**Background**

A consumer brand sells floor-care products online and in electronics shops. It needs a robot that vacuums and mops hard floors and low carpet in homes. It will be made under contract and sold in the middle of the range, so cost matters at every step but must not show. The brand already has a self-emptying dock.

**Goals**

- Clean unattended, map rooms in daylight or darkness, and return to the dock.
- Hold 220 ml of dust and 270 ml of water.
- Give 20 kPa of suction at full power, and run 2.5 hours in quiet mode.
- Drive at 0.25 m/s or more.
- Wet a strip at least 240 mm wide.
- Cross door sills of 20 mm.
- Never fall down stairs. Touch furniture with no more than 5 N.
- Last three years of daily cleaning. Owners change worn cleaning parts without tools, and the battery with a screwdriver.

**Constraints**

- 300,000 a year.
- At most 360 mm across, loose bristles aside, and 105 mm high. At most 3 kg empty.
- Dock, approached backwards: 19 V, 1 A, through two contacts 75 mm apart and 71 mm above the floor. Its beacon is infrared. Its suction mouth covers a central field 48 mm wide, from 39 to 57 mm above the floor.
- Dust, hair, grit, wet floors and spilled water.
- IEC 60335-2-2, with cells to IEC 62133-2.
- The maker has a toolroom, plastics and rubber moulding, metal pressing, machining, finishing and electronics assembly. Its regular suppliers cover castings, springs, fasteners, textiles, motors, sensors and batteries.

The designer's answer:

**What the floor asks of it**

I start with weight. I aim for 2.6 kg empty. Water and dust add 0.35 kg, so the robot presses on the floor with 2.94 × 9.81 = 29 N. If the front caster is nearly unloaded, each drive wheel carries 14.4 N.

The sill is the hard case. A 35 mm wheel radius at a square 20 mm edge has its axle 31.6 mm behind the edge, so it needs 14.4 × 0.0316 = 0.46 N m. I set the wheel's peak torque at 0.5 N m. Both wheels can then push with 2 × 0.5 / 0.035 = 29 N, and I use that force for whatever meets a sill first.

**A round body with everything on one floor**

The body is round, so it can turn in a corner. The wheels stand almost on its centre line, 214 mm apart. The battery and board lie ahead of them, the box and blower behind.

For mapping I weigh a camera against a spinning lidar. A camera would let the body stop at its 80.5 mm rim, but it fails in the dark. The lidar wins, and its guard brings the height to 94.7 mm. A low shelf can now strike the guard and miss the bumper, so the guard slides back 1.2 mm onto a switch of its own.

For mopping, two spinning pads would scrub better. To wet 240 mm they need discs of about 120 mm, each with a gear motor, in the space that the box wants. I take one flat pad, 275 mm wide, on a plate that clips under the rear. It only wipes, and that is the price.

Dust and water share one box. Two boxes would need a second latch and a second wall, and the tank has no room to spare: about 155 ml lies beside the dust room and 115 ml behind it. The box slides out backwards on one latch. Its top is ultrasonically welded to the tub. One of the two latch towers stands in the water, so that weld must be tight.

The water and dust in a full box pull the tail down by 0.35 × 9.81 × 0.089 = 0.31 N m about the axle. A 189 g steel bar in the nose gives back 0.19 N m, and the battery helps. It is dead weight, but it is cheaper than moving the box forward.

**Wheels that follow the floor**

A motor inside the wheel is tempting. The tyre is 20 mm wide and a 365-size motor is 32.6 mm long before any gears, so it doesn't fit. Instead the motor lies on the pivot of a swing arm, and three spur stages run along the arm to the axle, 57.1 mm away. 12:56, 13:50 and 13:40 make 55:1. At 4,500 rpm the wheel turns at 81 rpm, or 0.30 m/s. The motor's 6 W at 4,800 rpm is 12 mN m, which gives 0.53 N m at the wheel at 80 % efficiency.

The last pair is the weakest. 0.5 N m on a 16 mm pitch radius is 31 N. On a 3.7 mm face at module 0.8, with a form factor of 0.3, that is 35 MPa in the acetal pinion, about half its yield. Acetal and nylon gears alternate, in grease. The arm and its cover are glass-filled nylon, which holds the centres. The axle runs in a sintered bush.

The arm drops 25 mm. A tension spring of 0.9 mm wire pulls its lug with 14.7 N at a 23.4 mm lever, which is 6.1 N at the tyre with the wheel up and 4.9 N with it down. I estimate 8.4 N on the lighter wheel with the box empty, so the body rests on its stops and keeps roller and mop on the floor. Forward pull also presses the wheel down, by 41/56.8 of itself. Above about 3.2 N of pull per wheel the empty robot can therefore rise off its stops. A softer spring would put that off and lose grip over dips. I keep this one for now: the wet mop's drag has to be measured, and if half of it, each wheel's share, exceeds that pull, the spring must be softer.

**Picking up dirt**

The side brush sweeps dirt from the wall into a 146 mm mouth. The roller hangs in a deck that pivots 6 degrees upward, so it rides over rugs. An 18 W motor drives it through 7.9:1 at 1,300 rpm. The gear end runs in two ball bearings and the free end in one, because hair and side load would soon wear plain holes. A silicone bellows joins the moving deck to the box.

Air passes through the dust room, the pleated filter and a bought 70 W blower, and leaves through a foam-lined duct to the left grille. At 20 kPa the dust lid is pressed onto its gasket by 0.02 × 77 × 57 = 88 N, so suction holds it shut, and the catch only has to keep the gasket lightly squeezed. A small pump in the box feeds a felt wick across the mop plate. The round plate is narrow at the tank's outlet, and a straight wick there would be only 194 mm long. So the wick's ends run forward, where the plate is wider, and it spans 246 mm.

**Touch, edges and power**

The bumper floats on a steel leaf spring. Its two arms, 7 × 0.4 mm and about 38 mm free, give 0.8 N/mm together. With about 1.5 N of preload that is 1.5 to 4.3 N over the 3.5 mm stroke. Four cliff sensors look down from the front. The foremost pair sees an edge 31 mm before the trailing caster reaches it, and from 0.3 m/s that asks for 1.5 m/s², plus whatever the electronics' delay uses up. A switch on each wheel housing cuts the drives near the arm's full drop.

Four 18650 cells give 14.4 × 3.2 = 46 Wh. The main board lies high in the nose, away from the tank, with a splash cover under the keys. Plugs that could do harm if swapped differ in series or pin count. Leads to the arms and deck have slack, and those for the rear contacts run in a lane under the top cover.

**Making and putting together**

At 300,000 a year the plastics are moulded. Walls are mostly 1.5 to 2 mm with about half a degree of draft. ABS does for the body, PC-ABS for the bumper, top cover and lidar guard, which take the knocks. Tyres and roller vanes are second shots on their cores. Wheel axles and the caster stem are cold headed, the contacts and leaf spring stamped, the foams and felts die-cut.

Wheel modules, roller gearbox and box are built and tested apart. Caster, modules, deck, blower and board go onto the chassis. The top shell closes it with six screws from below, then come bumper, lidar and top cover. The battery enters from underneath behind a door with two screws. Roller, side brush, filter and mop pad come out by hand.

**Check against the brief**

- Size: met, about 325 mm across, rub band and charging contacts included, of 360, and 94.7 mm high, of 105.
- Mass: met, 2.59 kg empty, of 3 kg.
- Dust 220 ml and water 270 ml: met, but only filled to the brim.
- Suction: the blower is rated at 20 kPa. Leaks at the box's seals are to be tested, and so is pick-up on hard floor and low carpet. The mop can't lift, so with it on the robot must keep off carpet.
- Run time: 46 Wh over 2.5 hours allows 18 W on average. Roller, wheels and side brush at rated load take 11 W at their shafts alone, so motor losses leave the blower next to nothing. Lower speeds for quiet mode have to be worked out and tested, or the pack must grow. At 100 W it lasts under half an hour.
- Speed: met, 0.30 m/s against 0.25. Wet width: the pad is 275 mm wide and the wick spans 246 mm of it, against the 240 mm asked. How evenly it wets the strip out to its ends is to be tested.
- Mapping and return to the dock: the lidar brings its own light, and infrared receivers front and rear look for the beacon. To be tested.
- Sills: the torque isn't shown, as 0.5 N m is less than a tenth above a need that assumes evenly loaded wheels. Their loads have to be measured, and the motors' limit raised if it falls short. The grip is in doubt too. A square edge needs a friction coefficient of 2.1, so the tread blocks must hook it. The sill also meets the bumper's sloped lower strip and may trip its switches. And it is higher than the caster roller's axle at 12 mm, so the caster's sloped shell has to ride up first. To be tested; if the tyres slip, their blocks must be deeper, at the cost of a rougher run.
- Stairs: forwards, to be tested. Backwards there is no cliff sensor, so the robot may reverse only over floor that it has mapped. Missed as a strict "never": two more cliff sensors must look down behind the wheels, clear of the mop. Their place and the braking distance have to be worked out.
- Touch force: the leaf spring stays under 5 N, but switch levers and friction add to its 4.3 N; if they add over 0.7 N, its preload must come down. Over its stroke it stops 2.94 kg only from about 0.08 m/s. Faster than that the bumper bottoms, so this is missed unless the lidar has slowed the robot first. The motors also push until the switches trip, up to 2 mm in, and the last 1.5 mm stops it only from 0.06 m/s. The control therefore slows it to 0.05 m/s before it touches anything that the lidar sees. For what stands lower the need stays missed: a distance sensor behind the bumper's window must find it, and its place beside the dock receiver and its field of view have to be worked out. The sensor must also look up, to stop the robot short of shelves too low for the guard, whose switch trips halfway through its 1.2 mm of slide; the rest would take 6 N on average even from 0.05 m/s. In reverse the need is missed too: the rear has no bumper, and a sensor or sprung edge for it has to be worked out.
- Dock: met for contact places (75 mm apart, 71 mm up), suction field (48 mm wide, 39 to 57 mm up) and supply. How well the box empties through the port's 23 × 10 mm opening is to be tested. The charger gives the cells 0.8 A at up to 16.8 V, 13 W of the dock's 19 W.
- Three years: brushed motors and plastic gears are to be life-tested.
- Changing parts: met for roller, side brush, filter, mop pad and battery. The scraper behind the roller is held by four screws, and changing it alone would take a screwdriver. Its spare is therefore the whole brush guard with the scraper on it, which unlatches by hand but costs more. With that the need is met here too.
- Standards, and life among hair, grit and spilled water: to be tested. Cost, with the tools for 300,000 a year: not costed.

The model that follows doesn't have the two rear cliff sensors or the distance sensor yet. Both changes, and the answer for the rear, hold up its release.

design.py (build123d, millimetres) builds the pieces and their assembly, and ends with product, the parts list, where each made piece names the folder of its shop programs. Its other words: bodies: what moves as one, the first standing still; joins: how the copies of a body hold; joints: a tree, each at 0 in the pose drawn; stops: copies that meet at the end of a range; couples: gears, screws, belts and cables; followers: pushed along until they touch; rolls: how it runs on the floor; springs: their two ends; cables: drawn only; order: each copy with the way it comes from, and how far; show: about six seconds of the product at work; along: threaded on before the wire is fixed; bends: pressed aside as the other moves; limbs: a latch, tab or flap that bends as part of its piece; yearly: how many are made in a year; spec: the ratings, loads, sizes and flows of such a product; drives: what moves each axis; tools: tool points with their payload. Part 1 of 5:

FILE: design.py
"""Round robot vacuum and mop with a lidar turret. +X is its left, +Y its rear; the origin is on the floor under its centre."""

import functools
from math import acos, asin, atan2, cos, degrees, hypot, pi, radians, sin, sqrt, tan

from build123d import *


# Mouldings
DRAFT = 0.55
LEAN = tan(radians(DRAFT))
WALL = 2
COVE, THIN_COVE, RIB_COVE = 1, 0.8, 0.6  # radii of inside corners: half the wall, less at ribs and bosses
SHUT_DRAFT = 4  # where steel shuts on steel
PILOT_S, CLEAR_S, BOSS_S = 1.7, 2.5, 4.4  # for 2.2 thread-forming screws
PILOT_L, CLEAR_L, BOSS_L = 2.3, 3.2, 5.8  # for 2.9 thread-forming screws

# Body
BODY_R = 162
SKIRT_R = 152.5  # the wall behind the bumper
BROW_R = 140.5  # front edge of the top cover
BELLY_R = 141  # front edge of the underside
CHEEK, CHEEK_ANGLE = (141, -3), 42.5  # the slanted faces behind the bumper's ends
UNDER_Z, FLOOR_Z, WAIST_Z, SEAM_Z = 11, 13, 23, 29
SHELF_Z, ROOF_Z, COVER_Z, TOP_Z, HEIGHT = 73, 75.5, 77.5, 79.5, 94.7
LEDGE_Z = WAIST_Z + WALL
CEILING_Z = ROOF_Z - WALL
FRONT_WELLS = [(s * x, y) for x, y in ((54, -137), (144, -32)) for s in (1, -1)]
REAR_WELLS = [(s * 122, 94.5) for s in (1, -1)]
WELL_Z = 50
CLIFF_R, CLIFF_ANGLES, CLIFF_L, CLIFF_W, CLIFF_Z = 146, (15, -15, 63, -63), 20, 11, 18.5
CLIFF_TOP_Z = 26.9  # the side sensors lie under the wheel housings
GRILLE_Z, GRILLE_PITCH, GRILLE_ROWS = 34.5, 4, 8
EXHAUST_COLUMNS, SPEAKER_COLUMN = ((35, 60.5), (62.5, 88)), (35, 88)
COVER_HOOKS = [(128, 50, 0), (130, -28, 0), (-128, 50, 180), (-130, -28, 180), (70, 132, 90), (-70, 132, 90), (0, -132, 270)]
HOOK_Z, ROOF_PAD = 69.5, (0, 55)
RIB_T = 1.1
WEIGHT, WEIGHT_SIZE, WEIGHT_Z, WEIGHT_HOLES = (57, -99), (54, 30, 15), 26, [(-12, 0), (12, 0)]  # keeps the caster down with a full box and no mop
WEIGHT_SCREWS = [(WEIGHT[0] + x, WEIGHT[1] + y) for x, y in WEIGHT_HOLES]
FLOOR_RIBS = [((26, -118), (40, -118), 34), ((-26, -118), (-40, -118), 34), ((40, -118), (88, -90), WEIGHT_Z), ((40, -118), (22, -90), WEIGHT_Z), ((88, -90), (30, -81.5), WEIGHT_Z), ((34, -52), (22, -52), 44), ((-46, -99), (-46, -90), 44),
              ((88, -90), (100, -73.6), 26), ((-82, 58), (-147.6, 58), 23), ((-82, 88), (-132.4, 88), 23), ((-106, 43.4), (-106, 101.2), 23)]  # from, to, top
KEY_Y, KEY_L, KEY_W, KEY_PITCH = -111, 46, 16, 23
CONTACT_ANGLE, CONTACT_W, CONTACT_H, CONTACT_Z, CONTACT_T = 13.4, 19, 4, 69.3, 0.4
CONTACT_R, CONTACT_LEGS, CONTACT_BEND, CONTACT_SCREW = 162.6, (1.6, 1.6, 13), 0.8, 8
REAR_WINDOW_L, REAR_WINDOW_Z = 46, (68.3, 73.3)
REAR_EYE_SCREWS, REAR_EYE_Y, REAR_EYE_Z = [(s * 20, 149) for s in (1, -1)], (146, 155), 69.7
HATCHES, LEAD_WINDOW = [((51.5, 70), (-79, -57)), ((-70, -51.5), (-72, -52))], ((-30, 30), (130, 142))  # the roof's leads are plugged in through the hatches
LEAD_LANE, LEAD_Z = (56, 63), 76.75  # between the roof and the top cover

# Bumper
BUMPER_Z, BUMPER_END, BUMPER_LIP_R, BUMPER_TRAVEL = 80.5, 4, 148, 3.5
BUMPER_IN_R, BUMPER_FOOT_Z, BUMPER_UNDER_Z = 160, 23.5, 75
STRIP_R, STRIP_ANGLES, STRIP_BOSS_Z = 156.5, (0, 40.5, -40.5, 85.8, -85.8), (25, 34)
STRIP_SLOT = 3.3  # the nose screw locates the strip, the others sit in slots that point at it
STRIP_NOTCHES = [(8, 25, 156.5), (-25, -8, 156.5), (56, 71, 156.5), (-71, -56, 156.5), (-54, -42, 154.5)]  # at the cliff sensors and the side brush
TONGUE_Y, TONGUE_W = -151.6, 6.4  # the bumper's guide at the nose
WINDOW_L, WINDOW_H, WINDOW_Z = 60, 27, 53
LEAF_Y, LEAF_Z, LEAF_W, LEAF_T, LEAF_BEND = -147.6, 38.5, 7, 0.4, 1.6
LEAF_LEGS, LEAF_TURNS, LEAF_TAB, LEAF_FOLD = (18, 33.8, 4), (5, -50), (28, 0.4, 9.2), 2.4
LEAF_SCREWS = [(s * 9, -140.5) for s in (1, -1)]
LEAF_SEAT_Z = LEAF_Z + LEAF_W / 2 + LEAF_TAB[1] + LEAF_FOLD
FEELER_R, FEELER_ANGLE, FEELER_Z, FEELER_HOLES = 150, 30, 46, [(4.75, -2.3), (-4.75, -2.3)]
FEELER_TAGS, FEELER_H = (-8, 0.7, 8), 6.4  # common, open, closed
LEVER_HINGE, LEVER_L, LEVER_FREE, LEVER_REST, LEVER_HOME = (-7.3, 4.5), 14.5, 14.6, 12.6, -10
BEACON_SCREWS, BEACON_Z = [(s * 19, -133) for s in (1, -1)], 47
STOP_RIB_R, STOP_RIB_Z, STOP_RIB_ANGLES = 156, 56, (18, -18, 46, -46)  # take a knock from the side before the switches do

# Plunger switches of the wheels and the turret, measured from the free tip.
DETECTOR_W, DETECTOR_T, DETECTOR_BODY, DETECTOR_PINS, PLUNGER_STEM, PLUNGER_TRAVEL = 12.8, 5, (3.5, 10), 13, 5, 2

# Lidar
LIDAR = (0, -45)
TURRET_OPENING, CAP_R, CAP_Z, DISC_T, POST_W = 76, 34.7, 87, 0.3, 5
TRAY_R, TRAY_Z, TRAY_BAY, TRAY_DRAIN = 48, 63.8, (-12, -3, 13.5), (-36, -24)  # the tray drains behind the board
LIDAR_EAR_R, LIDAR_EAR_Z, GUARD_EAR_Z = 42, 69.5, 73.3
LIDAR_EARS, GUARD_EARS, GUARD_POSTS, LIDAR_SOCKET = (125, 215, 305), (80, 170, 260, 350), (30, 150, 270), 193
TURRET_TRAVEL, TURRET_PAD_Y, GUARD_EAR_T, COLLAR_D = 1.2, -7.4, 1.4, 4  # the guard slides back onto its switch
TURRET_SWITCH, TURRET_SPRING, TURRET_SPRING_D, TURRET_SPRING_L = (-11.3, TURRET_PAD_Y + 0.1, 74.8), (-1.2, TURRET_PAD_Y, 75), 4, 10
COLLAR_Z = GUARD_EAR_Z + GUARD_EAR_T + 0.2
BELT_SPAN, BELT_ANGLE, BELT_Z, BELT_D, HEAD_PULLEY_R, MOTOR_PULLEY_R = 45, 35, 72, 1.4, 27, 4.5

# Gears: module, teeth, profile shift. Their cases are packed with grease.
PINION, FIRST_WHEEL = (0.5, 12, 0.3), (0.5, 56, -0.3)
FIRST_PINION, SECOND_WHEEL = (0.6, 13, 0.3), (0.6, 50, -0.3)
SECOND_PINION, OUTPUT_WHEEL = (0.8, 13, 0.3), (0.8, 40, -0.3)
IDLER, ROLLER_WHEEL = (0.6, 44, -0.3), (0.6, 22, 0.3)
GATE_SINK, GATE_GROOVE, SECOND_GATE_R, OUTPUT_GATE_R, ROLLER_GATE_R = 0.5, 2.8, 3.3, 7, 1.9  # the gates' stubs run free in grooves of the covers
BACKLASH = 0.12  # times the module, off each gear
CASE_WALL, CASE_SPLIT, CASE_SEAT, CASE_DEPTH, CASE_CUPS = 1.5, 8, 9.4, 13.6, 15.7
PLANE_A, PLANE_B, PLANE_C, PLANE_D = (1.8, 4.3), (4.7, 7.4), (8.1, 11.8), (4.7, 11.1)
PIN_D, PIN_PRESS, PIN_SEATS = 2, 0.02, (-1.3, 1.5)
MOTOR_D, MOTOR_SHAFT, MOTOR_HOLES, MOTOR_FACE = 27.7, 2.3, 16, -1.5  # RS-365 and RS-385 front face
WHEEL_MOTOR_L, ROLLER_MOTOR_L = 32.6, 37.8
WHEEL_MOTOR_RPM, ROLLER_MOTOR_RPM = 4500, 10300  # under load


def centres(a, b):
    return a[0] * (a[1] + b[1]) / 2


def polar(r, angle, about=(0, 0)):
    return about[0] + r * cos(radians(angle)), about[1] + r * sin(radians(angle))


def ahead(r, angle):
    """A point on radius r, so many degrees to the left of the nose."""
    return polar(r, angle - 90)


# Drive wheels
TRACK, AXLE_Y, TYRE_R, TYRE_W, RIM_R, TREAD_BLOCKS, TREAD_RIBS, TREAD_H = 214, 1, 35, 20, 27, 18, 5, 1.8
FIRST_U = centres(PINION, FIRST_WHEEL)
SECOND_U = FIRST_U + centres(FIRST_PINION, SECOND_WHEEL)
ARM_L = SECOND_U + centres(SECOND_PINION, OUTPUT_WHEEL)
WHEEL_RATIO = FIRST_WHEEL[1] / PINION[1] * SECOND_WHEEL[1] / FIRST_PINION[1] * OUTPUT_WHEEL[1] / SECOND_PINION[1]
ARM_X, PIVOT_Z, ARM_DROP = 117.6, 41, 27
ARM_TILT = degrees(asin((PIVOT_Z - TYRE_R) / ARM_L))
PIVOT_Y = AXLE_Y - ARM_L * cos(radians(ARM_TILT))
ARM_END_R, ARM_STEP, SLEEVE_D = 18.5, 26.5, 31.5
BUSH_W, AXLE_STEP = (-6.5, 3.5), 3.8  # ISO 2795 flanged bush 6 x 10 x 10
ARM_SCREWS = [(-8.2, 0), (45, 17), (45, -17)]
THRUST_WAY, THRUST_R, THRUST_L = 20, 18.5, 22.5  # the rib on the sleeve whose end bears on the housing's inner wall
LUG_L, LUG_LEAN, LUG_T = 24, 13, 3.6
LUG_WAY = 90 + ARM_TILT + LUG_LEAN
SPRING_X, SPRING_D, ANCHOR_Y, ANCHOR_T = 123.6, 7, 34, 3.4
SPRING_Z = PIVOT_Z + LUG_L * cos(radians(LUG_LEAN))
SPRING_Y = PIVOT_Y - LUG_L * sin(radians(LUG_LEAN)) + LUG_T / 2 + 0.4
LOOP_SLOT, LOOP_BITE, LUG_BAR_W, ANCHOR_BAR_Z = 1.6, 1.5, SPRING_X - ARM_X - 1.5, SPRING_Z - 1.5  # the spring's loops close round bars, into recesses that end at these levels
HOOD_X, HOOD_Y, HOOD_Z, HOOD_WALL = (93, 134), (-74.4, 44), (27, 60.2), 1.6
HOOD_EARS, HOOD_EAR_T, FORK_X = [(88.5, 39.5), (139, -12), (87, -38)], 2, (90.3, 97)
FINGER_R, FINGER_D, FINGER_L, DROP_PRESS = 22.4, 3.6, 10.2, 1.6  # presses the drop switch in the last 4 of the wheel's 25 mm
DROP_SWITCH = (109.2, PIVOT_Y + FINGER_R * sin(radians(ARM_DROP - LUG_LEAN)) + FINGER_D / 2 - DROP_PRESS)  # the plunger's free tip

# Caster
CASTER, CASTER_WELL, CASTER_D, CASTER_TRAIL, CASTER_CHIN_Z = (0, -120.3), 49.5, 45, 10.5, 8.4
CASTER_ROLLER_R, CASTER_ROLLER_W, CASTER_ROOF_Z, CASTER_BOSS_Z, STEM_D, STEM_Z = 12, 22, 34, 44, 5, 25

# Brush deck and roller. The deck hangs on its pivots, and its weight lies on the tufts
ROLLER_Y, ROLLER_Z, ROLLER_R, ROLLER_X = -4.5, 19, 18.8, (-71, 77.5)
ROLLER_L = ROLLER_X[1] - ROLLER_X[0]
CORE_R, CORE_BORE, VANE_T, VANE_SWEEP, VANE_ROOT_R = 11, 11, 1.4, 6, 9
KEY_SPAN, ROLLER_KEY_W = 14.8, 2  # the drive plug's keys
TUFTS, TUFT_PITCH, TUFT_D, TUFT_ROOT_R, TUFT_SWEEP, ROLLER_POSE = 33, 4.1, 2.8, 7.5, 38, 80
LONG_TUFTS, SHORT_TUFTS, SHORT_TUFT_R = range(2, TUFTS - 2), (0, 1, TUFTS - 2, TUFTS - 1), 14.2  # trimmed to pass the mouth's corners
CHAMBER_R, DECK_X, DECK_Y, DECK_Z, DECK_WALL = 20.5, (-75, 91.8), (-32.5, 33), 13, 1.8
DECK_PIVOT, DECK_FLOAT, DECK_ARM_X, DECK_PIN_D = (-56, 22), (-1.5, 6), (58.8, 75.2), 4.4
CAP_SCREW, COMB_LAND = (67, -64), 25
THROAT_X, THROAT_Z, THROAT_END = (-19, 27), (24, 40), 21.5
BELLOWS_BORE, FOLD_PITCH, FOLD_DEPTH, FOLD_LIFT, LIP_PRESS = 1.45, 5.8, 5, 2.2, 1.1
SPOUT_WALL, BEAD_H, BEAD_Y, BEAD_FOOT_Z = 1.6, 1, THROAT_END - 1.4, THROAT_Z[0] + 2  # the bead over the spout's top and sides keeps the bellows on
CUFF_Y, CUFF_T = (THROAT_END - 3.3, THROAT_END + 1), 2.2  # the bellows' grooved cuff
CASE_SCREWS = [(-30.5, 21.5), (29, 21.5)]
IDLER_WAY, FIRST_WAY, MOTOR_WAY = 6, 104, 10
IDLER_AT = polar(centres(IDLER, ROLLER_WHEEL), IDLER_WAY)
FIRST_AT = polar(centres(IDLER, FIRST_PINION), FIRST_WAY, IDLER_AT)
MOTOR_AT = polar(FIRST_U, MOTOR_WAY, FIRST_AT)
CASE_BOSSES = [(8, -13.6), (41, 5.2), (-0.6, 28)]
HUB_BEARING, STUB_BEARING, BEARING_BOSS = (0.4, 4.4), (11.5, 14.5), 17.4  # the roller gear runs in a 6700 and a 683
ROLLER_RATIO = FIRST_WHEEL[1] / PINION[1] * ROLLER_WHEEL[1] / FIRST_PINION[1]
BLOCK_X, BLOCK_W = (79.5, 86), 12
GUARD_X, GUARD_Y, GUARD_Z = 91.5, (-33, 33.5), 7.5
MOUTH_X, MOUTH_Y, MOUTH_CORNER = (-69, 77), (-22, 6.7), 14.5
SCRAPER_SCREWS, SCRAPER_SEAT_Z = [(4 + 46 * k, 17.5) for k in (-1.5, -0.5, 0.5, 1.5)], GUARD_Z - 1.25
LINT_PADS, LINT_L, LINT_W = [(4 + s * 50, 17.3) for s in (1, -1)], 20, 6
GUARD_HOOK_X, GUARD_HOOK_Z, GUARD_PEGS, PEG_D = 52, 22, [(s * 40, -29.6) for s in (1, -1)], 2.6

# Side brush
BRUSH, DISH, BRUSH_POSE = (-97, -92.5), (-92, -85), -15
BRUSH_HUB_D, BRUSH_ARM_R, BRISTLE_L, BRISTLE_WAY, BRISTLE_Z, BRUSH_SHAFT = 24, 27.4, 66, -57, 7.3, 5
BRUSH_MOTOR, BRUSH_SCREWS, BRUSH_SEAT_Z, BRUSH_BARB_Z = (-74, -98), [(-58, -114), (-72, -76)], 25.3, 13.6

# Battery and board
DOOR_X, DOOR_Y, DOOR_T = (-57.5, 29.5), (-111, -36), 1.8
DOOR_SCREWS, DOOR_HOOKS, DOOR_HOOK_Z, DOOR_HOOK_W = [(-44, -41.5), (16, -41.5)], (-42, -31), 24, 6.6
CELL_X, CELL_Y, CELL_ROOF_Z = (-50.2, 21.2), (-89, -50), 52.5
PLUG_WAY, PLUG_SILL_Z = ((CELL_X[1] - 7, 28.3), (CELL_Y[0] + 9, CELL_Y[1] - 9)), 42  # the pack goes in and out with its plug on
BOARD_Z, BOARD_T, SPLASH_Z = 56, 1.6, 68.5
BOARD_OUTLINE = [(-76, -46), (-76, -82), (-58, -82), (-58, -128), (58, -128), (58, -108), (86, -108), (112, -90), (112, -79), (76, -79), (76, -46)]
LEAD_SLOT, LEAD_SLOT_SIZE = (50, -86), (7, 16)  # passes the battery's plug
SOCKETS = {"battery": (62, -86), "charge": (54, -66), "blower": (62, -57), "roller": (-62.5, -51), "speaker": (-71, -50.5), "pump": (-71, -57.5), "lidar": (-54, -61), "side brush": (-54, -92), "receiver": (34, -96),
           "left wheel": (71, -74.5), "right wheel": (-71, -74.5), "left drop": (71, -64.5), "right drop": (-71, -64.5), "left bumper": (54, -112), "right bumper": (-54, -112),
           "left front cliff": (54, -121.5), "right front cliff": (-54, -121.5), "left side cliff": (103, -84), "right side cliff": (-54, -82), "turret": (-62.5, -62), "mop": (-62.5, -73)}
SERIES = {"battery": "XH", "blower": "XH", "roller": "XH", "pump": "ZH", "side brush": "ZH", "lidar": "ZH", "receiver": "ZH", "speaker": "PicoBlade"}  # the others are JST PH; only plugs with like pins fit each other's sockets
PLUG_H = {"XH": 6, "PH": 6, "ZH": 4, "PicoBlade": 3.5}
SPLASH_SCREWS = [(-40, -118), (40, -118)]
BOARD_SCREWS = [*SPLASH_SCREWS, (34, -52), (88, -90), (-46, -99)]

# Dust and water box, blower, mop
BULKHEAD_Y, STEP_Y, BAY_X, BAY_HALF, BAY_Z, BAY_R = 37, 102.6, (-80.5, 66.5), 115.7, 66.2, 1.5
BOX_X, BOX_Y, BOX_STEP, BOX_HALF, BOX_R = (-80, 66), 39.5, 105, 115.2, 161.8
BOX_FOOT_Z, BOX_RIM_Z, BOX_TOP_Z, BOX_WALL, FASCIA_R = 13.1, 60, 65.8, 1.8, 160.6
ROOM_R, DUST_R, GROOVE_W = 2, 1.25, 18  # the upright corners of the box's rooms, the latch's groove
BOX_RIBS = (-66, -12, 34, 58)  # under the top shell
DUST_X, DUST_Y, CHUTE_HALF, PARTITION, CLEAN_Y = (-22, 55), 101, 13, 2.4, 121
FILTER_X, FILTER_Y, FILTER_Z, FILTER_WINDOW = (41.1, 53.1), (44.2, 100.4), (14.9, 61.6), ((48, 96), (19, 58))
HATCH_Y, LID_X, LID_AXIS, LID_R, LID_EARS = (43.6, 100.8), (-26.5, 59.5), (107, 63.9), 1.9, ((-23, -20), (53, 56))
FILTER_RIBS, FILTER_WEDGE = ((BOX_Y + 1, 47), (DUST_Y - 3.5, DUST_Y + 1)), 0.9  # the filter runs free until its last 6 mm
CATCH_W, CATCH_Z, CATCH_BEND, CATCH_TAB = 14, 50.5, 4.5, 5
FILLER_D, TETHER, PULL_TAB, SCOOP, NIPPLE_L = 16, 24, (10, 20), ((-8, 8), (14, 29)), 12  # from the filler's middle
TANK_X, FILLER, PUMP, DRAIN, DRAIN_Z, PLUG_AT = -73, (-50, 72), (-84, 116), (-22, 113), 15, (-95, 45)
PUMP_Z, NOZZLE_Y, NOZZLE_H, HOSE_D, HOSE_Z, GROMMET = (19.2, 47.2), 3, 2.4, 2.4, 57.35, (12, 6)
OUTLET_X, OUTLET_Z, OUTLET_GASKET_T, WINDOW_DEPTH = (79, 105), (17, 28), 3, 3.3
PORT_Y, PORT_HALF, PORT_Z = 159.2, 24, (39, 57)
GRIP_HALF, GRIP_Y, GRIP_Z = 32, 144, 30
LATCH_AXIS, LATCH_TURN, LATCH_BAR_L, KEEPER = (50, 16.5), 3.2, 21, (28, 10)
LATCH_POSTS, LATCH_SEAT_Z, LATCH_TOP_Z, LATCH_TOOTH_Y = [(s * 23, 150) for s in (1, -1)], 19, 36, (94, 99.5)
TOWERS, TOWER_BORE, WELD_W, WELD_H = [(x, y - 0.65) for x, y in LATCH_POSTS], 8, 1.3, 1.5  # the latch's towers, the box top's weld tongues
BLOWER, BLOWER_D, DUCT_R, DUCT_Z, VOLUTE_Z, BLOWER_TOP_Z = (100, 72.5), 55, 25, 30, (35, 54), 70.5
BLOWER_MOUTH, BLOWER_SPOUT, BLOWER_BORE = (33, -12, sum(VOLUTE_Z) / 2), (21, 18), (17, 15)
EXHAUST_X, EXHAUST_Y, EXHAUST_Z, EXHAUST_WALL, EXHAUST_SCREW, MUFFLER_T = 128.5, (33, 90), (31.3, 65.7), 1.5, (144, 29.5), 3
SEAT_SCREWS = [(75, 52), (122, 52), (113.5, 94.5)]
SPEAKER, SPEAKER_Z, SPEAKER_TURN = (-138, 63), 30, 65.5
MOP_HALF, MOP_R, MOP_T, MOP_KNEE_Y, MOP_RAMP, MOP_BEND, MOP_RAMP_L = 137.5, 157.5, 4, 53, 42, 4, 9
MOP_CORNER, MOP_NOTCH_Y, PLATE_R, PLATE_Z, PLATE_T, PLATE_BEND = 7, 138, 160.5, 3.5, 1.8, 3.7  # the plate squeezes the pile onto the floor
HEM_W, MOP_SEAM_Y = 3.5, 92.7
WICK_KNEE, WICK_LEG, WICK_W, WICK_Z = 94, 38, 6, (3, 6)  # half its straight middle, and each end that runs forward
MOP_CLIPS, CLIP_Z, CLIP_W = [(s * 133, 71) for s in (1, -1)], 20, 10
MAGNET, MAGNET_D, MAGNET_T, MAGNET_Z = (-88, 68), 6, 3, 7.5  # tells the sensor above it that the mop is on
TAPES, TAPE_L, TAPE_W = [(70, 66), (-70, 66), (45, 126), (-45, 126)], 50, 16

ADD, CUT, KEEP = Mode.ADD, Mode.SUBTRACT, Mode.INTERSECT
FRONT_VIEW = Plane.XZ


# Sketches


def outline(*steps):
    """A face through corners (x, y), rounded corners (x, y, radius) and arcs (x via, y via, x to, y to)."""
    with BuildSketch() as sketch:
        with BuildLine():
            at = steps[0][:2]
            for step in steps[1:]:
                to = step[2:] if len(step) == 4 else step[:2]
                ThreePointArc(at, step[:2], to) if len(step) == 4 else Line(at, to)
                at = to
            if hypot(at[0] - steps[0][0], at[1] - steps[0][1]) > 1e-6:
                Line(at, steps[0][:2])
        make_face()
        for x, y, r in (step for step in steps if len(step) == 3):
            fillet(sketch.vertices().sort_by_distance((x, y, 0))[0], r)
    return sketch.sketch


def rect(xs, ys, r=0):
    with BuildSketch() as sketch:
        with Locations((sum(xs) / 2, sum(ys) / 2)):
            w, h = abs(xs[1] - xs[0]), abs(ys[1] - ys[0])
            RectangleRounded(w, h, r) if r else Rectangle(w, h)
    return sketch.sketch


def span(middle, size):
    return middle - size / 2, middle + size / 2


def grown(ends, by):
    return ends[0] - by, ends[1] + by


def sided(side, xs):
    return side * xs[0], side * xs[1]


def patch(at, length, width, r=0, turn=0):
    return Pos(*at) * Rot(0, 0, turn) * rect(span(0, length), span(0, width), r)


def strip_between(a, b, width):
    dx, dy = b[0] - a[0], b[1] - a[1]
    return patch((a[0] + dx / 2, a[1] + dy / 2), hypot(dx, dy), width, turn=degrees(atan2(dy, dx)))


def disc(at, d, bore=0):
    with BuildSketch() as sketch:
        with Locations(at):
            Circle(d / 2)
            if bore:
                Circle(bore / 2, mode=CUT)
    return sketch.sketch


def discs(points, d, bore=0):
    return [disc(at, d, bore) for at in points]


def slot(at, length, width, turn=0):
    with BuildSketch() as sketch:
        with Locations(at):
            SlotOverall(length, width, rotation=turn)
    return sketch.sketch


def rounded(shape, r):
    with BuildSketch(mode=Mode.PRIVATE) as sketch:
        add(shape)
        fillet(sketch.vertices(), r)
    return sketch.sketch


def webbed(r, reach):
    """A boss that is tied to a wall on its +y side."""
    return outline((-r, 0), (0, -r, r, 0), (r, reach), (-r, reach))


def hexagon(across):
    with BuildSketch() as sketch:
        RegularPolygon(across / 2, 6, major_radius=False)
    return sketch.sketch


def sector(r0, r1, a0, a1):
    """Part of a ring; the angles count from the nose."""
    mid = (a0 + a1) / 2
    return outline(ahead(r0, a0), ahead(r1, a0), (*ahead(r1, mid), *ahead(r1, a1)), ahead(r0, a1), (*ahead(r0, mid), *ahead(r0, a0)))


def hull(*circles):
    """The outline of a band laid anticlockwise round circles (x, y, r)."""
    ways = [degrees(atan2(b[1] - a[1], b[0] - a[0]) - acos((a[2] - b[2]) / hypot(b[0] - a[0], b[1] - a[1]))) for a, b in zip(circles, circles[1:] + circles[:1])]
    steps = []
    for k, (x, y, r) in enumerate(circles):
        start, sweep = ways[k - 1], (ways[k] - ways[k - 1]) % 360
        steps += [polar(r, start, (x, y)), (*polar(r, start + sweep / 2, (x, y)), *polar(r, start + sweep, (x, y)))]
    return outline(*steps)


def bent(thickness, radius, legs, turns):
    """The section of a bent strip that starts at the origin along +x, lying on y = 0; a positive turn folds up."""
    at, way, under, over = (0, 0), 0, [], []
    for leg, turn in zip(legs, (*turns, 0)):
        end = polar(leg, way, at)
        under.append(end)
        over = [polar(thickness, way + 90, at), *over]
        if turn:
            side = 1 if turn > 0 else -1
            r_under, r_over = (radius + thickness, radius)[::side]
            centre = polar(r_under, way + side * 90, end)
            on = lambda r, part: polar(r, way - side * 90 + part * turn, centre)
            at = on(r_under, 1)
            under.append((*on(r_under, 0.5), *at))
            over = [(*on(r_over, 0.5), *on(r_over, 0)), *over]
            way += turn
    return outline((0, 0), *under, polar(thickness, way + 90, end), *over)


def teeth(module, count, shift):
    """Involute teeth at 20 degrees; the first points along +x."""
    pressure, pitch_r = radians(20), module * count / 2
    base, tip, root = pitch_r * cos(pressure), pitch_r + module * (1 + shift), pitch_r - module * (1.25 - shift)
    involute = lambda a: tan(a) - a
    half = lambda r: degrees((pi / 2 + 2 * shift * tan(pressure) - BACKLASH) / count + involute(pressure) - involute(acos(min(base / r, 1))))
    mid, steps = (max(base, root) + tip) / 2, []
    for k in range(count):
        a = 360 * k / count
        flank = lambda r, side: polar(r, a + side * half(r))
        steps += [flank(root, -1), (*flank(mid, -1), *flank(tip, -1)), flank(tip, 1), (*flank(mid, 1), *flank(root, 1))]
    return outline(*steps)


def plan(front, rear, inset=0, corner=0):
    """The body seen from above: a front arc, the two cheeks, a rear arc."""
    start = polar(inset, CHEEK_ANGLE + 90, CHEEK)
    along = start[0] * cos(radians(CHEEK_ANGLE)) + start[1] * sin(radians(CHEEK_ANGLE))
    (xa, ya), (xb, yb) = (polar(sqrt(along**2 + r**2 - hypot(*start) ** 2) - along, CHEEK_ANGLE, start) for r in (front, rear))
    with BuildSketch() as sketch:
        add(outline((-xa, ya), (0, -front, xa, ya), (xb, yb), (0, rear, -xb, yb)))
        if corner:
            fillet(sketch.vertices(), corner)
    return sketch.sketch


# Features


def prism(sketch, a, b, draft=DRAFT, on=Plane.XY):
    """The sketch drawn out from level a to level b, narrowing by the draft as it goes."""
    way = on.z_dir * (1 if b > a else -1)
    solids = extrude(on.offset(a) * sketch, abs(b - a), dir=way, mode=Mode.PRIVATE).solids()
    if not draft:
        return list(solids)
    flanks = lambda solid: [f for f in solid.faces() if abs(f.normal_at().dot(way)) < 0.01]
    return [solid.draft(flanks(solid), Plane(on.offset(a).origin, z_dir=way), draft) for solid in solids]


def rise(sketches, a, b, mode=ADD, draft=DRAFT, on=Plane.XY):
    """Extrudes one sketch or several from height a to height b."""
    add([solid for sketch in (sketches if isinstance(sketches, list) else [sketches]) for solid in prism(sketch, a, b, draft, on)], mode=mode)


def along_x(sketches, a, b, mode=ADD, draft=0):
    """The same along X, with sketches in y and z."""
    rise(sketches, a, b, mode, draft, Plane.YZ)


def along_y(sketches, a, b, mode=ADD, draft=0):
    """The same along Y, with sketches in x and z."""
    rise(sketches, -a, -b, mode, draft, FRONT_VIEW)


def pierce(sketches, a, b):
    """A short opening with straight sides."""
    rise(sketches, a, b, CUT, 0)


def spin(section, at=(0, 0), mode=ADD, start=180, sweep=360):
    """Revolves a section in radius and height about the upright through at; start counts from the nose."""
    revolve(Pos(*at) * Rot(0, 0, start - 90) * FRONT_VIEW.location * section, Axis((*at, 0), (0, 0, 1)), sweep, mode=mode)


def bosses(points, foot, top, depth, large=False):
    """Screw bosses, with pilot holes that start at top."""
    rise(discs(points, BOSS_L if large else BOSS_S), top, foot, draft=-DRAFT)
    rise(discs(points, PILOT_L if large else PILOT_S), top, top + depth * (1 if foot > top else -1), CUT)


def detector_seat(tip, foot, z):
    """A pocket that grips a plunger switch lying at height z, notched for its plunger and its pins."""
    (x, y), (front, back) = tip, DETECTOR_BODY
    rise(rect(span(x, DETECTOR_W + 2.8), (y + front - 1.2, y + back + 1.4)), z + 2.2, foot, draft=-DRAFT)
    pierce(rect(span(x, DETECTOR_W - 0.05), grown((y + front, y + back), -0.025)), z - DETECTOR_T / 2, z + 3)
    pierce(rect(span(x, 2.2), (y, y + back - 1)), z - 1.6, z + 3)
    pierce(rect(span(x, 11.4), (y + back - 1, y + DETECTOR_PINS)), z - 0.8, z + 3)


def inside_corners(part, where=lambda at: True):
    """The sharp hollow edges of a part under way, of those whose middle passes the test."""
    sides = {}
    for face in part.faces():
        for edge in face.edges():
            if where(edge @ 0.5):
                sides.setdefault(edge, []).append((face.normal_at(edge @ 0.5), edge % 0.5))
    hollow = lambda one, other: one[0].cross(one[1]).dot(other[0]) > 0.5
    return [edge for edge, faces in sides.items() if len(faces) == 2 and hollow(*faces)]


def level(*heights):
    return lambda at: any(abs(at.Z - z) < 0.01 for z in heights)


def hollow(sketches, mouth, floor, r=COVE, draft=DRAFT, within=None, sparing=None):
    """Pockets whose walls run into the floor with a radius. The floor is level, or is that of the solid within; a solid that is spared stays standing."""
    for sketch in sketches if isinstance(sketches, list) else [sketches]:
        with BuildPart(mode=Mode.PRIVATE) as room:
            rise(sketch, mouth, floor, draft=draft)
            if within:
                add(within, mode=KEEP)
            walls = room.faces().filter_by(lambda f: abs(f.normal_at().Z) < 0.1)
            fillet(walls.edges().filter_by(lambda e: abs((e % 0.5).Z) < 0.9 and not level(mouth)(e @ 0.5)), r)
            if sparing:
                add(sparing, mode=CUT)
        add(room.part, mode=CUT)


def radial(r, angle, z=0):
    """A place on radius r whose +y points outward."""
    return Pos(*ahead(r, angle), z) * Rot(0, 0, angle + 180)


# Chassis, top shell and covers


@functools.cache
def belly(lift=0):
    """All that lies above the dished underside."""
    with BuildPart() as part:
        spin(outline((0, UNDER_Z + lift), (139.4, UNDER_Z + lift, 46), (170, 26.3 + lift), (170, 90), (0, 90)))
    return part.part


def nose_ramp(lift):
    return outline((-108, 10.7 + lift), (-126, 13.2 + lift, -142, 20.8 + lift), (-150, 20.8 + lift), (-150, 0), (-108, 0))


def dish(lift):
    return outline((0, 0), (0, 16.5 + lift), (14, 16.5 + lift), (21, 15.7 + lift, 27, 13.4 + lift), (31, 11.7 + lift, 36, 10.7 + lift), (36, 0))


@functools.cache
def tub(inset=0):
    """The chassis' lower body: the underside with its nose ramp and the side brush's dish."""
    with BuildPart() as part:
        rise(plan(BELLY_R - inset, BODY_R - 2.1 * inset, inset), WAIST_Z + inset, 9)
        add(belly(inset), mode=KEEP)
        along_x(nose_ramp(inset), -110, 110, CUT)
        spin(dish(inset), DISH, CUT)
    return part.part


def cliff_windows(more=0):
    return [radial(CLIFF_R, a) * patch((0, 0), CLIFF_L + 2 * more, CLIFF_W + 2 * more, 4.5 + more) for a in CLIFF_ANGLES]


def door_outline(more=0):
    return rect(grown(DOOR_X, more), grown(DOOR_Y, more), 4 + more)


def hood_outline(side, inset=0):
    (x0, x1), (y0, y1) = grown(HOOD_X, -inset), grown(HOOD_Y, -inset)
    return outline((side * x0, y0, 3 - inset), (side * (122 - inset / 3), y0), (side * x1, -67.2 + inset * 0.7, 3 - inset), (side * x1, y1, 5 - inset), (side * x0, y1, 3 - inset))


def duct_outline(inset=0, end=STEP_Y - 1):
    r, (x0, x1) = DUCT_R - inset, grown(OUTLET_X, 2.5 - inset)
    left, right = (BLOWER[1] + sqrt(r**2 - (x - BLOWER[0]) ** 2) for x in (x0, x1))
    return outline((x0, end), (x0, left), (BLOWER[0], BLOWER[1] - r, x1, right), (x1, end))


def speaker_screws():
    return [polar(s * 22, SPEAKER_TURN, polar(3, SPEAKER_TURN - 90, SPEAKER)) for s in (1, -1)]


def bay_outline(more=0):
    """Its hollow corners are rounded: those of the bay itself, or with more those of the wall's back."""
    (x0, x1), half, front, step = grown(BAY_X, more), BAY_HALF + more, BULKHEAD_Y - more, STEP_Y - more
    back, bay = ((BAY_R,), ()) if more else ((), (BAY_R,))
    return outline((x0, front, BAY_R + more), (x1, front, BAY_R + more), (x1, step, *back), (half, step, *bay), (half, 180), (-half, 180), (-half, step, *bay), (x0, step, *back))


def bay_windows(more=0):
    """The dust inlet, the suction outlet and the pump's plug, each with the face that it lies in."""
    return [(rect(grown(THROAT_X, 3 + more), grown(THROAT_Z, 3 + more), 5), BULKHEAD_Y), (rect(grown(OUTLET_X, more), grown(OUTLET_Z, more), 2), STEP_Y), (patch(PLUG_AT, 12 + 2 * more, 6 + 2 * more), STEP_Y)]


def plug_window():
    return rect((PLUG_WAY[0][0], 33), PLUG_WAY[1])


def chassis_tray():
    """The floor with its ledge, and the walls that stand on it: the suction duct, the bay and the wheel wells."""
    with BuildPart() as duct:
        rise(rounded(duct_outline(), 1.2), DUCT_Z, UNDER_Z, draft=-DRAFT)
        add(belly(1), mode=KEEP)
    with BuildPart() as bay:
        rise(bay_outline(2.4), UNDER_Z, BAY_Z - 0.5)
        rise(bay_outline(), BAY_Z, UNDER_Z - 1, CUT)
        rise(disc((0, 0), 2 * BODY_R - 5.4), UNDER_Z, BAY_Z, KEEP)
        add(belly(1), mode=KEEP)
    with BuildPart() as wells:
        rise([hood_outline(s, 0) for s in (1, -1)], HOOD_Z[0], UNDER_Z, draft=-DRAFT)
        rise([hood_outline(s, HOOD_WALL) for s in (1, -1)], HOOD_Z[0], UNDER_Z, CUT)
        rise(plan(BELLY_R - 1, BODY_R), UNDER_Z, SEAM_Z, KEEP)
        along_x(disc((PIVOT_Y, PIVOT_Z), SLEEVE_D + 0.4), -HOOD_X[1] + 5, HOOD_X[1] - 5, CUT)
        add(belly(1), mode=KEEP)
        spin(dish(1), DISH, CUT)
    with BuildPart() as tray:
        add(tub())
        rise(plan(SKIRT_R, BODY_R - 2.4), WAIST_Z, SEAM_Z)
        rise(plan(SKIRT_R - WALL, BODY_R - 4.2, WALL), SEAM_Z, LEDGE_Z, CUT)
        add(tub(WALL), mode=CUT)
        fillet(inside_corners(tray.part, lambda at: level(LEDGE_Z, WAIST_Z)(at) and at.Y < 0), COVE)
        add(duct.part)
        fillet(inside_corners(tray.part, lambda at: hypot(at.X - BLOWER[0], at.Y - BLOWER[1]) < DUCT_R + 14 and at.Z < CLIP_Z), COVE)
        add(bay.part)
        rise(rect(span(0, 2 * BAY_HALF), (STEP_Y, 180), BAY_R), BAY_Z, 9, CUT)  # opening for the box
        fillet(inside_corners(tray.part, lambda at: level(FLOOR_Z)(at) and BAY_X[0] < at.X < BAY_X[1] and at.Y > BULKHEAD_Y), THIN_COVE)
        fillet(inside_corners(tray.part, lambda at: abs(at.X) < BAY_HALF + 1 and BULKHEAD_Y - 3 < at.Y < STEP_Y - 1 and at.Z < DUCT_Z - 1), THIN_COVE)
        hollow(rounded(duct_outline(1.5, STEP_Y - 2.6), BAY_R), DUCT_Z, UNDER_Z, THIN_COVE, within=belly(WALL))
        add(wells.part)
        near = lambda at, by: HOOD_X[0] - by < abs(at.X) < HOOD_X[1] + by and HOOD_Y[0] - by < at.Y < HOOD_Y[1] + by
        well_foot = lambda at: near(at, 1) and not near(at, -0.7) and at.Z < CLIP_Z - 1 and hypot(at.X, at.Y) < BELLY_R - 3
        ledge_foot = lambda at: abs(hypot(at.X, at.Y) - BELLY_R + WALL) < 0.5 and at.Y < HOOD_Y[0] and at.Z < WAIST_Z - 1
        fillet(inside_corners(tray.part, lambda at: well_foot(at) or ledge_foot(at)), THIN_COVE)
        fillet(inside_corners(tray.part, lambda at: hypot(at.X, at.Y) > BODY_R - 5.5 and at.Y > 20 and at.Z < WAIST_Z - 0.2), COVE)  # foot of the rear rim
    return tray.part


def battery_well():
    """Stands on the back of the door's recess."""
    with BuildPart() as well:
        rise(rect(grown(CELL_X, WALL), grown(CELL_Y, WALL), 3), FLOOR_Z, CELL_ROOF_Z + 1.8)
        rise(rect(*[grown(ends, WALL) for ends in PLUG_WAY], 3), FLOOR_Z, PLUG_SILL_Z)
        fillet(inside_corners(well.part, lambda at: at.Z < PLUG_SILL_Z - 1), 1.2)
        rise(door_outline(WALL), UNDER_Z + 1, FLOOR_Z + DOOR_T, draft=0)
        fillet(inside_corners(well.part, level(FLOOR_Z + DOOR_T)), THIN_COVE)
    return well.part

def make_chassis():
    with BuildPart() as inside:
        rise(disc(CASTER, CASTER_WELL + 4.4), UNDER_Z, CASTER_ROOF_Z + WALL)
        rise(discs(BOARD_SCREWS, BOSS_S), BOARD_Z, UNDER_Z, draft=-DRAFT)
        rise(discs(BRUSH_SCREWS, BOSS_S), BRUSH_SEAT_Z, UNDER_Z, draft=-DRAFT)
        bosses(WEIGHT_SCREWS, UNDER_Z, WEIGHT_Z, 9, True)
        rise(discs([(s * x, y) for x, y in HOOD_EARS for s in (1, -1)], BOSS_L), HOOD_Z[0], UNDER_Z, draft=-DRAFT)
        rise(discs(SEAT_SCREWS + speaker_screws(), BOSS_S), DUCT_Z, UNDER_Z, draft=-DRAFT)
        bosses([EXHAUST_SCREW], UNDER_Z, EXHAUST_Z[0], 9)
        rise(discs(REAR_WELLS, 9.6), SEAM_Z, UNDER_Z, draft=-DRAFT)
        rise([patch(at, 9, 15) for at in MOP_CLIPS], CLIP_Z, UNDER_Z, draft=-DRAFT)
        for a, b, top in FLOOR_RIBS:
            rise(strip_between(a, b, RIB_T), top, UNDER_Z, draft=-DRAFT)
        along_x(nose_ramp(1), -110, 110, CUT)
        spin(dish(1), DISH, CUT)
        add(belly(1), mode=KEEP)
    with BuildPart() as chassis:
        add([chassis_tray(), inside.part])
        # Battery well, above the door's recess
        add(battery_well())
        pierce([door_outline(0.3), rect((-20.3, -7.7), (-40, GUARD_Y[0]))], 9, UNDER_Z + DOOR_T)
        hollow(rect(CELL_X, CELL_Y, BAY_R), UNDER_Z, CELL_ROOF_Z)
        rise(rect(*PLUG_WAY, 1), UNDER_Z, PLUG_SILL_Z, CUT)
        rise(plug_window(), PLUG_SILL_Z, CELL_ROOF_Z + 3, CUT, -SHUT_DRAFT)
        rise(discs(DOOR_SCREWS, 9.4), FLOOR_Z + 1, 17, draft=0)
        pierce(discs(DOOR_SCREWS, 6.9), 12, 15)
        bosses(DOOR_SCREWS, 16, 23, 9)
        rise(disc((CELL_X[0] + 3, CELL_Y[1] - 4), 3), BOARD_Z, CELL_ROOF_Z + 1, draft=0)  # rest for the board
        pierce([rect(span(x, 7), (DOOR_Y[0] - 1, DOOR_Y[0] + 3)) for x in DOOR_HOOKS], 9, 16)
        rise([rect(span(x, 9), (DOOR_Y[0] - 2.2, DOOR_Y[0] - 0.3)) for x in DOOR_HOOKS], 12.9, DOOR_HOOK_Z)
        # Caster well, with the seats of the leaf spring and the dock receiver on its roof
        hollow(disc(CASTER, CASTER_WELL), 9, CASTER_ROOF_Z)
        rise(disc(CASTER, 10), CASTER_BOSS_Z, CASTER_ROOF_Z - 0.5, draft=-DRAFT)  # its foot is the caster's thrust face; the shell's rim stays 0.5 clear
        fillet(inside_corners(chassis.part, lambda at: level(CASTER_ROOF_Z + WALL)(at) and hypot(at.X - CASTER[0], at.Y - CASTER[1]) < 6), COVE)
        pierce(disc(CASTER, STEM_D + 0.2), 30, CASTER_BOSS_Z)
        bosses(LEAF_SCREWS, CASTER_ROOF_Z + 1, LEAF_SEAT_Z, 7.5)
        bosses(BEACON_SCREWS, CASTER_ROOF_Z + 1, BEACON_Z, 7)
        # Front ledge: cliff sensors, side brush collar, bumper switches, room for the bumper's bosses
        rise(cliff_windows(1.3), WAIST_Z + 0.5, CLIFF_Z)
        rise(cliff_windows(0.2), 10, WAIST_Z - 0.5, CUT)
        pierce(cliff_windows(), WAIST_Z - 1, LEDGE_Z)
        rise(cliff_windows(1.5), SEAM_Z + 1, LEDGE_Z, CUT)
        rise(disc(BRUSH, 32.6), 16.8, BRUSH_SEAT_Z, draft=-DRAFT)
        rise(disc(BRUSH, 29.3), 10, 26, CUT)
        for side in (1, -1):
            place = radial(FEELER_R, side * FEELER_ANGLE)
            rise([place * patch((0, FEELER_HOLES[0][1]), 9, 1.2), *[place * Pos(*at) * webbed(BOSS_S / 2, 3.4) for at in FEELER_HOLES]], FEELER_Z, LEDGE_Z - 1, draft=-DRAFT)
            rise([place * hole for hole in discs(FEELER_HOLES, PILOT_S)], FEELER_Z, FEELER_Z - 7.5, CUT)
        rise([radial(STRIP_R, a) * slot((0, 0), 17, 14.6) for a in STRIP_ANGLES[1:]], WAIST_Z - 0.2, SEAM_Z + 1, CUT, -DRAFT)
        rise(rect(span(0, 12), (-154.5, -146), 1), WAIST_Z, SEAM_Z)  # fork that guides and stops the bumper
        rise(rect(span(0, TONGUE_W + 0.3), (-160, TONGUE_Y + BUMPER_TRAVEL)), WAIST_Z - 2, SEAM_Z + 1, CUT, -DRAFT)
        # Wells for the top shell's screws
        rise(discs(FRONT_WELLS, 9.8), WAIST_Z, WELL_Z + WALL)
        rise(discs(FRONT_WELLS, 6.8), 10, WELL_Z, CUT)
        rise(discs(REAR_WELLS, 6.6), 10, SEAM_Z - WALL, CUT)
        pierce(discs(FRONT_WELLS + REAR_WELLS, CLEAR_L), 20, 60)
        # Openings for the brush deck, its latches, the wheels, the box's latch and the mop's clips
        pierce(rect(span(0, 2 * GUARD_X + 2), grown(GUARD_Y, 1.1), 3), 9, 20)
        for side in (1, -1):
            pierce(rect(sided(side, (58, 76.4)), (-47, -30), 2.5), 9, 16)
            pierce(rect(sided(side, (122, ARM_X + CASE_SEAT + 0.4)), (-58.6, -50)), WAIST_Z - 0.6, LEDGE_Z)  # room for the dropped arm
            pierce(outline(*[(side * x, y, 2.5) for x, y in ((94.8, -44.5), (132, -44.5), (132, 20.5), (124.6, 20.5), (124.6, 42), (94.8, 42))]), 9, 17)
            # Saddles and rests of the deck's pivots
            rise([rect(sided(side, span(x, 2.2)), span(DECK_PIVOT[0], 9)) for x in grown(DECK_ARM_X, -1.5)], DECK_PIVOT[1] + 2.4, FLOOR_Z - 0.5, draft=-DRAFT)
            along_x(slot((DECK_PIVOT[0], DECK_PIVOT[1] + 3), DECK_PIN_D + 6.2, DECK_PIN_D + 0.2, 90), side * 58, side * 76, CUT)
            bosses([(side * CAP_SCREW[0], CAP_SCREW[1])], FLOOR_Z - 0.3, DECK_PIVOT[1] + 2.4, 7)
            rise(rect(sided(side, (55, 57.6)), (-39, -35)), FLOOR_Z, 16 + (-35 - DECK_PIVOT[0]) * tan(radians(DECK_FLOAT[0])), draft=0)
        pierce(rect((-7, 7), (LATCH_TOOTH_Y[0] - 1, LATCH_TOOTH_Y[1] + 0.4)), 9, 15)  # the seals give 0.9 more after the tooth drops in
        rise([patch(at, 4.4, 10) for at in MOP_CLIPS], 9, CLIP_Z + 1, CUT)
        # Windows of the bay, on flat pads
        for (window, y), (pad, _) in zip(bay_windows(), bay_windows(4)):
            box = pad.bounding_box()
            along_y(rect((box.min.X, box.max.X), (FLOOR_Z - 1, box.max.Y)), y - 1, y + 0.6)
            along_y(window, y + 1, y - 4, CUT)
        rise(rect(span(sum(DUST_X) / 2, CATCH_W + 4), (BULKHEAD_Y - 4, BULKHEAD_Y + 1)), BAY_Z, CATCH_Z - 3.5, CUT)  # notch for the tab of the dust lid's catch
        # Pilot holes
        rise(discs([(s * x, y) for x, y in HOOD_EARS for s in (1, -1)], PILOT_L), HOOD_Z[0], HOOD_Z[0] - 11, CUT)
        rise(discs(SEAT_SCREWS + speaker_screws(), PILOT_S), DUCT_Z, DUCT_Z - 10, CUT)
        rise(discs(BRUSH_SCREWS, PILOT_S), BRUSH_SEAT_Z, BRUSH_SEAT_Z - 7, CUT)
        rise(discs(BOARD_SCREWS, PILOT_S), BOARD_Z, BOARD_Z - 15, CUT)
    return chassis.part


def lidar_motor_at():
    return polar(BELT_SPAN, BELT_ANGLE, LIDAR)


def tray_outline(more=0):
    return hull((*LIDAR, TRAY_R + more), (*lidar_motor_at(), 17 + more), (*TRAY_BAY[:2], TRAY_BAY[2] + more))


def guard_screws():
    return [polar(LIDAR_EAR_R, a, LIDAR) for a in GUARD_EARS]


def contact_place(side):
    """The middle of a charging contact's lower edge; +y points outward."""
    return radial(CONTACT_R, 180 - side * CONTACT_ANGLE, CONTACT_Z)


def contact_window(side, more=0):
    return rect(span(ahead(BODY_R - WALL, 180 - side * CONTACT_ANGLE)[0], CONTACT_W + 0.5 + 2 * more), (140, 220))


def contact_screw(side):
    return ahead(CONTACT_R - CONTACT_SCREW, 180 - side * CONTACT_ANGLE)


def hook_places():
    return [Pos(x, y) * Rot(0, 0, way) for x, y, way in COVER_HOOKS]


def grille(column, height):
    return [slot((sum(column) / 2, GRILLE_Z + k * GRILLE_PITCH), column[1] - column[0], height) for k in range(GRILLE_ROWS)]


def skirt_notches():
    """Room for the leaf spring, the switches, the screw wells and the bumper's bosses: each outline with its top."""
    well_z, boss_z, boss_y = WELL_Z + WALL + 0.3, STRIP_BOSS_Z[1] + 1, ahead(STRIP_R, STRIP_ANGLES[3])[1]
    notches = [(sector(145, 158, -24, 24), well_z), (sector(145, 158, -13, 13), 63)]
    for side in (1, -1):
        notches += [(sector(145, 158, *sorted(sided(side, angles))), top) for angles, top in (((23, 38), FEELER_Z + 9.5), ((37, 44), boss_z), ((75, 80), well_z))]
        notches += [(rect(sided(side, (145, 158)), (boss_y - 3, -1)), boss_z)]
    return notches


def box_opening(more=0):
    half, top = BAY_HALF + more, BAY_Z + more
    return outline((-half - 0.4, 10), (half + 0.4, 10), (half, top, 1), (-half, top, 1))


def make_top_shell():
    with BuildPart() as shell:
        rise(plan(SKIRT_R, BODY_R), WAIST_Z, COVER_Z)
        rise(plan(SKIRT_R + 5, BODY_R + 5, -5) - plan(BROW_R, BODY_R + 9, 0.45, 3), SHELF_Z, TOP_Z, CUT, -DRAFT)
        rise(plan(BROW_R - WALL, BODY_R - 2.6, 2.5), COVER_Z, ROOF_Z, CUT)
        rise(plan(SKIRT_R - WALL, BODY_R - WALL, WALL), WAIST_Z - 1, SHELF_Z - WALL, CUT)
        fillet(inside_corners(shell.part, lambda at: level(SHELF_Z - WALL)(at) and at.Y < 0), COVE)
        hollow(plan(BROW_R - WALL, BODY_R - 2.6, 2.6, 1.5), SHELF_Z - WALL - COVE, CEILING_Z, THIN_COVE)
        rise(plan(SKIRT_R + 3, BODY_R - 2.1, -0.3), WAIST_Z - 1, SEAM_Z, CUT)
        # Notches in the skirt, and the groove for the bumper's tongue
        for notch, top in skirt_notches():
            rise(notch, top, WAIST_Z, CUT, -SHUT_DRAFT)
        rise(rect(span(0, TONGUE_W + 1.6), (-160, TONGUE_Y + 0.3)), 62, SHELF_Z + 0.1, CUT, -DRAFT)
        for side in (1, -1):
            # The bumper's forward stop
            x, y = ahead(STRIP_R, STRIP_ANGLES[3])
            rise(rect(sided(side, (150.5, x + 0.6)), (y - 6.2, y - 3.2)), SEAM_Z, SEAM_Z + 3, draft=0)
        # Opening for the box, grilles
        along_y(box_opening(), 100, 170, CUT)
        along_x([hole for column in EXHAUST_COLUMNS for hole in grille(column, 2.2)], 130, 170, CUT)
        along_x(grille(SPEAKER_COLUMN, 1.2), -130, -170, CUT)
        # Lidar tray
        rise(tray_outline(1.8), CEILING_Z + 1, TRAY_Z - 1.8)
        fillet(inside_corners(shell.part, level(CEILING_Z)), THIN_COVE)
        hollow(tray_outline(), ROOF_Z, TRAY_Z, THIN_COVE)
        rise(disc(lidar_motor_at(), 33), TRAY_Z - 1, TRAY_Z - 4.3, draft=0)  # drip skirt
        rise(disc(lidar_motor_at(), 30), TRAY_Z, 55, CUT)
        rise(disc(TRAY_DRAIN, 6.4), TRAY_Z - 1, BOARD_Z + 1)
        rise(disc(TRAY_DRAIN, 3.8), TRAY_Z, 55, CUT)
        bosses([polar(LIDAR_EAR_R, a, LIDAR) for a in LIDAR_EARS], TRAY_Z - 1, LIDAR_EAR_Z, 6.3)
        # Collared posts on which the lidar guard slides, the seat of its switch and the trough of its spring
        rise(discs(guard_screws(), 6), GUARD_EAR_Z, TRAY_Z - 1, draft=-DRAFT)
        fillet([e for e in inside_corners(shell.part, level(TRAY_Z, TRAY_Z - 1.8)) if e.is_closed], RIB_COVE)
        rise(discs(guard_screws(), COLLAR_D), GUARD_EAR_Z, COLLAR_Z, draft=0)
        rise(discs(guard_screws(), PILOT_S), COLLAR_Z, TRAY_Z + 1, CUT)
        x, y, z = TURRET_SPRING
        rise(rect(span(x, TURRET_SPRING_D + 3.2), (y + 3.1, y + TURRET_SPRING_L + 1.4)), COVER_Z - 0.5, TRAY_Z - 1, draft=-DRAFT)
        detector_seat(TURRET_SWITCH[:2], TRAY_Z - 1, TURRET_SWITCH[2])
        pierce(rect(span(x, TURRET_SPRING_D + 0.3), (y, y + TURRET_SPRING_L)), z - TURRET_SPRING_D / 2 - 0.1, COVER_Z)
        rise([rect(span(TURRET_SWITCH[0], 11), (y + 4.2, y + 9.6)), rect(span(x, 4), (y + 4.6, y + 9))], z, TRAY_Z, CUT)
        # Ribs that carry the cover, the leads' lane, kerbed hatches, sockets for the cover's hooks, the keys' opening
        rise([disc((0, 0), 222, 218) & rect((-150, 150), (-95, 150)), disc(ROOF_PAD, 84, 80), disc(ROOF_PAD, 10)], ROOF_Z - 0.5, COVER_Z, draft=0)
        pierce(rect(LEAD_LANE, (80, 105)), ROOF_Z, COVER_Z)
        rise([rect(span(x, 1.2), (-48, 110)) for x in grown(LEAD_LANE, 0.6)], ROOF_Z - 0.5, COVER_Z, draft=0)
        rise([rect(grown(xs, 1.2), grown(ys, 1.2), 3) for xs, ys in HATCHES], ROOF_Z - 0.5, ROOF_Z + 0.5, draft=0)
        pierce([rect(xs, ys, 2) for xs, ys in (*HATCHES, LEAD_WINDOW)], CEILING_Z - 0.1, COVER_Z)
        rise([place * rect((-4, 2.6), (-6.2, 6.2)) for place in hook_places()], CEILING_Z + 0.5, HOOK_Z)
        rise([place * rect((-2.4, 0.8), (-4.5, 4.5)) for place in hook_places()], HOOK_Z - 0.1, COVER_Z, CUT, -DRAFT)
        pierce(slot((0, KEY_Y), KEY_L - 2, KEY_W - 2), 70, COVER_Z)
        # Ribs over the box, the deck's upper stop, posts that keep the drop switches in their seats
        rise([rect(span(x, 1.6), (42, 124)) for x in BOX_RIBS], CEILING_Z + 0.5, BOX_TOP_Z + 0.2)
        rise(rect(span(72, 2), span(ROLLER_Y, 14)), CEILING_Z + 0.5, deck_stop_z())
        rise(discs([(s * DROP_SWITCH[0], DROP_SWITCH[1] + sum(DETECTOR_BODY) / 2) for s in (1, -1)], 3), CEILING_Z + 0.5, HOOD_Z[1] + DETECTOR_T + 0.5)
        fillet(inside_corners(shell.part, lambda at: level(CEILING_Z)(at) and hypot(at.X, at.Y) < 155), RIB_COVE)
        # Posts that hold the front cliff sensors down, ribs that keep the wheels' pivot pins in
        rise([disc(ahead(CLIFF_R - 2.8, s * (CLIFF_ANGLES[0] - 3)), 4.4) for s in (1, -1)], SHELF_Z - 1.5, CLIFF_TOP_Z + 0.1)
        rise([rect(sided(s, (HOOD_X[1] + 2.9, 140.6)), span(PIVOT_Y, 1.2)) for s in (1, -1)], PIVOT_Z - 4, SHELF_Z - 1.5, draft=-DRAFT)
        # Screw bosses
        bosses(FRONT_WELLS, SHELF_Z - 1, WELL_Z + WALL, 18, True)
        towers = [Pos(x, y) * Rot(0, 0, degrees(atan2(y, x)) - 90) for x, y in REAR_WELLS]
        rise([place * webbed(3.3, 6.2) for place in towers], SEAM_Z, CEILING_Z + 1, draft=-DRAFT)
        rise([place * webbed(2.3, 4.6) for place in towers], ROOF_Z, SEAM_Z + 14, CUT)
        rise([place * rect(span(0, 3.6), (2.7, 5.5)) for place in towers], SEAM_Z, SEAM_Z + 12.5, CUT)
        rise(discs(REAR_WELLS, PILOT_L), SEAM_Z, SEAM_Z + 12.5, CUT)
        # Seats of the charging contacts
        for side in (1, -1):
            rise(disc(contact_screw(side), BOSS_S), CONTACT_Z + CONTACT_T, COVER_Z - 0.2, draft=-DRAFT)
            rise(disc(contact_screw(side), PILOT_S), CONTACT_Z, COVER_Z - 1.1, CUT)
            pierce(contact_window(side) - disc((0, 0), 2 * BODY_R - 8), CONTACT_Z - 0.1, CONTACT_Z + CONTACT_H + 0.1)
        # The rear receiver's window, the seat of its flange, and its bosses
        rise(rect(span(0, REAR_WINDOW_L + 7), (BODY_R - 7, 170)) & disc((0, 0), 2 * (BODY_R - 2.6)), SHELF_Z - WALL - COVE, CEILING_Z, CUT)
        along_y(rect(span(0, REAR_WINDOW_L), REAR_WINDOW_Z, 1), BODY_R - 6, 170, CUT)
        bosses(REAR_EYE_SCREWS, COVER_Z - 0.2, REAR_EYE_Z, 6.5)
    return shell.part


def make_rear_window():
    inside = BODY_R - 2.65
    with BuildPart() as pane:
        along_y(rect(span(0, REAR_WINDOW_L - 0.2), grown(REAR_WINDOW_Z, -0.1), 0.9), 150, 170)
        rise(disc((0, 0), 2 * BODY_R, 2 * (inside - 1)), WAIST_Z, ROOF_Z, KEEP)
    with BuildPart() as window:
        along_y(rect(span(0, REAR_WINDOW_L + 6), (BAY_Z + 0.4, CEILING_Z - 0.1), 1), 150, 170)  # gluing flange
        rise(disc((0, 0), 2 * inside, 2 * (inside - 1.2)), WAIST_Z, ROOF_Z, KEEP, 0)
        add(pane.part)
    return window.part


def deck_stop_z():
    """Height of the roller chamber's crown with the deck fully up."""
    y, z, a = ROLLER_Y - DECK_PIVOT[0], ROLLER_Z - DECK_PIVOT[1], radians(DECK_FLOAT[1])
    return DECK_PIVOT[1] + y * sin(a) + z * cos(a) + CHAMBER_R + DECK_WALL
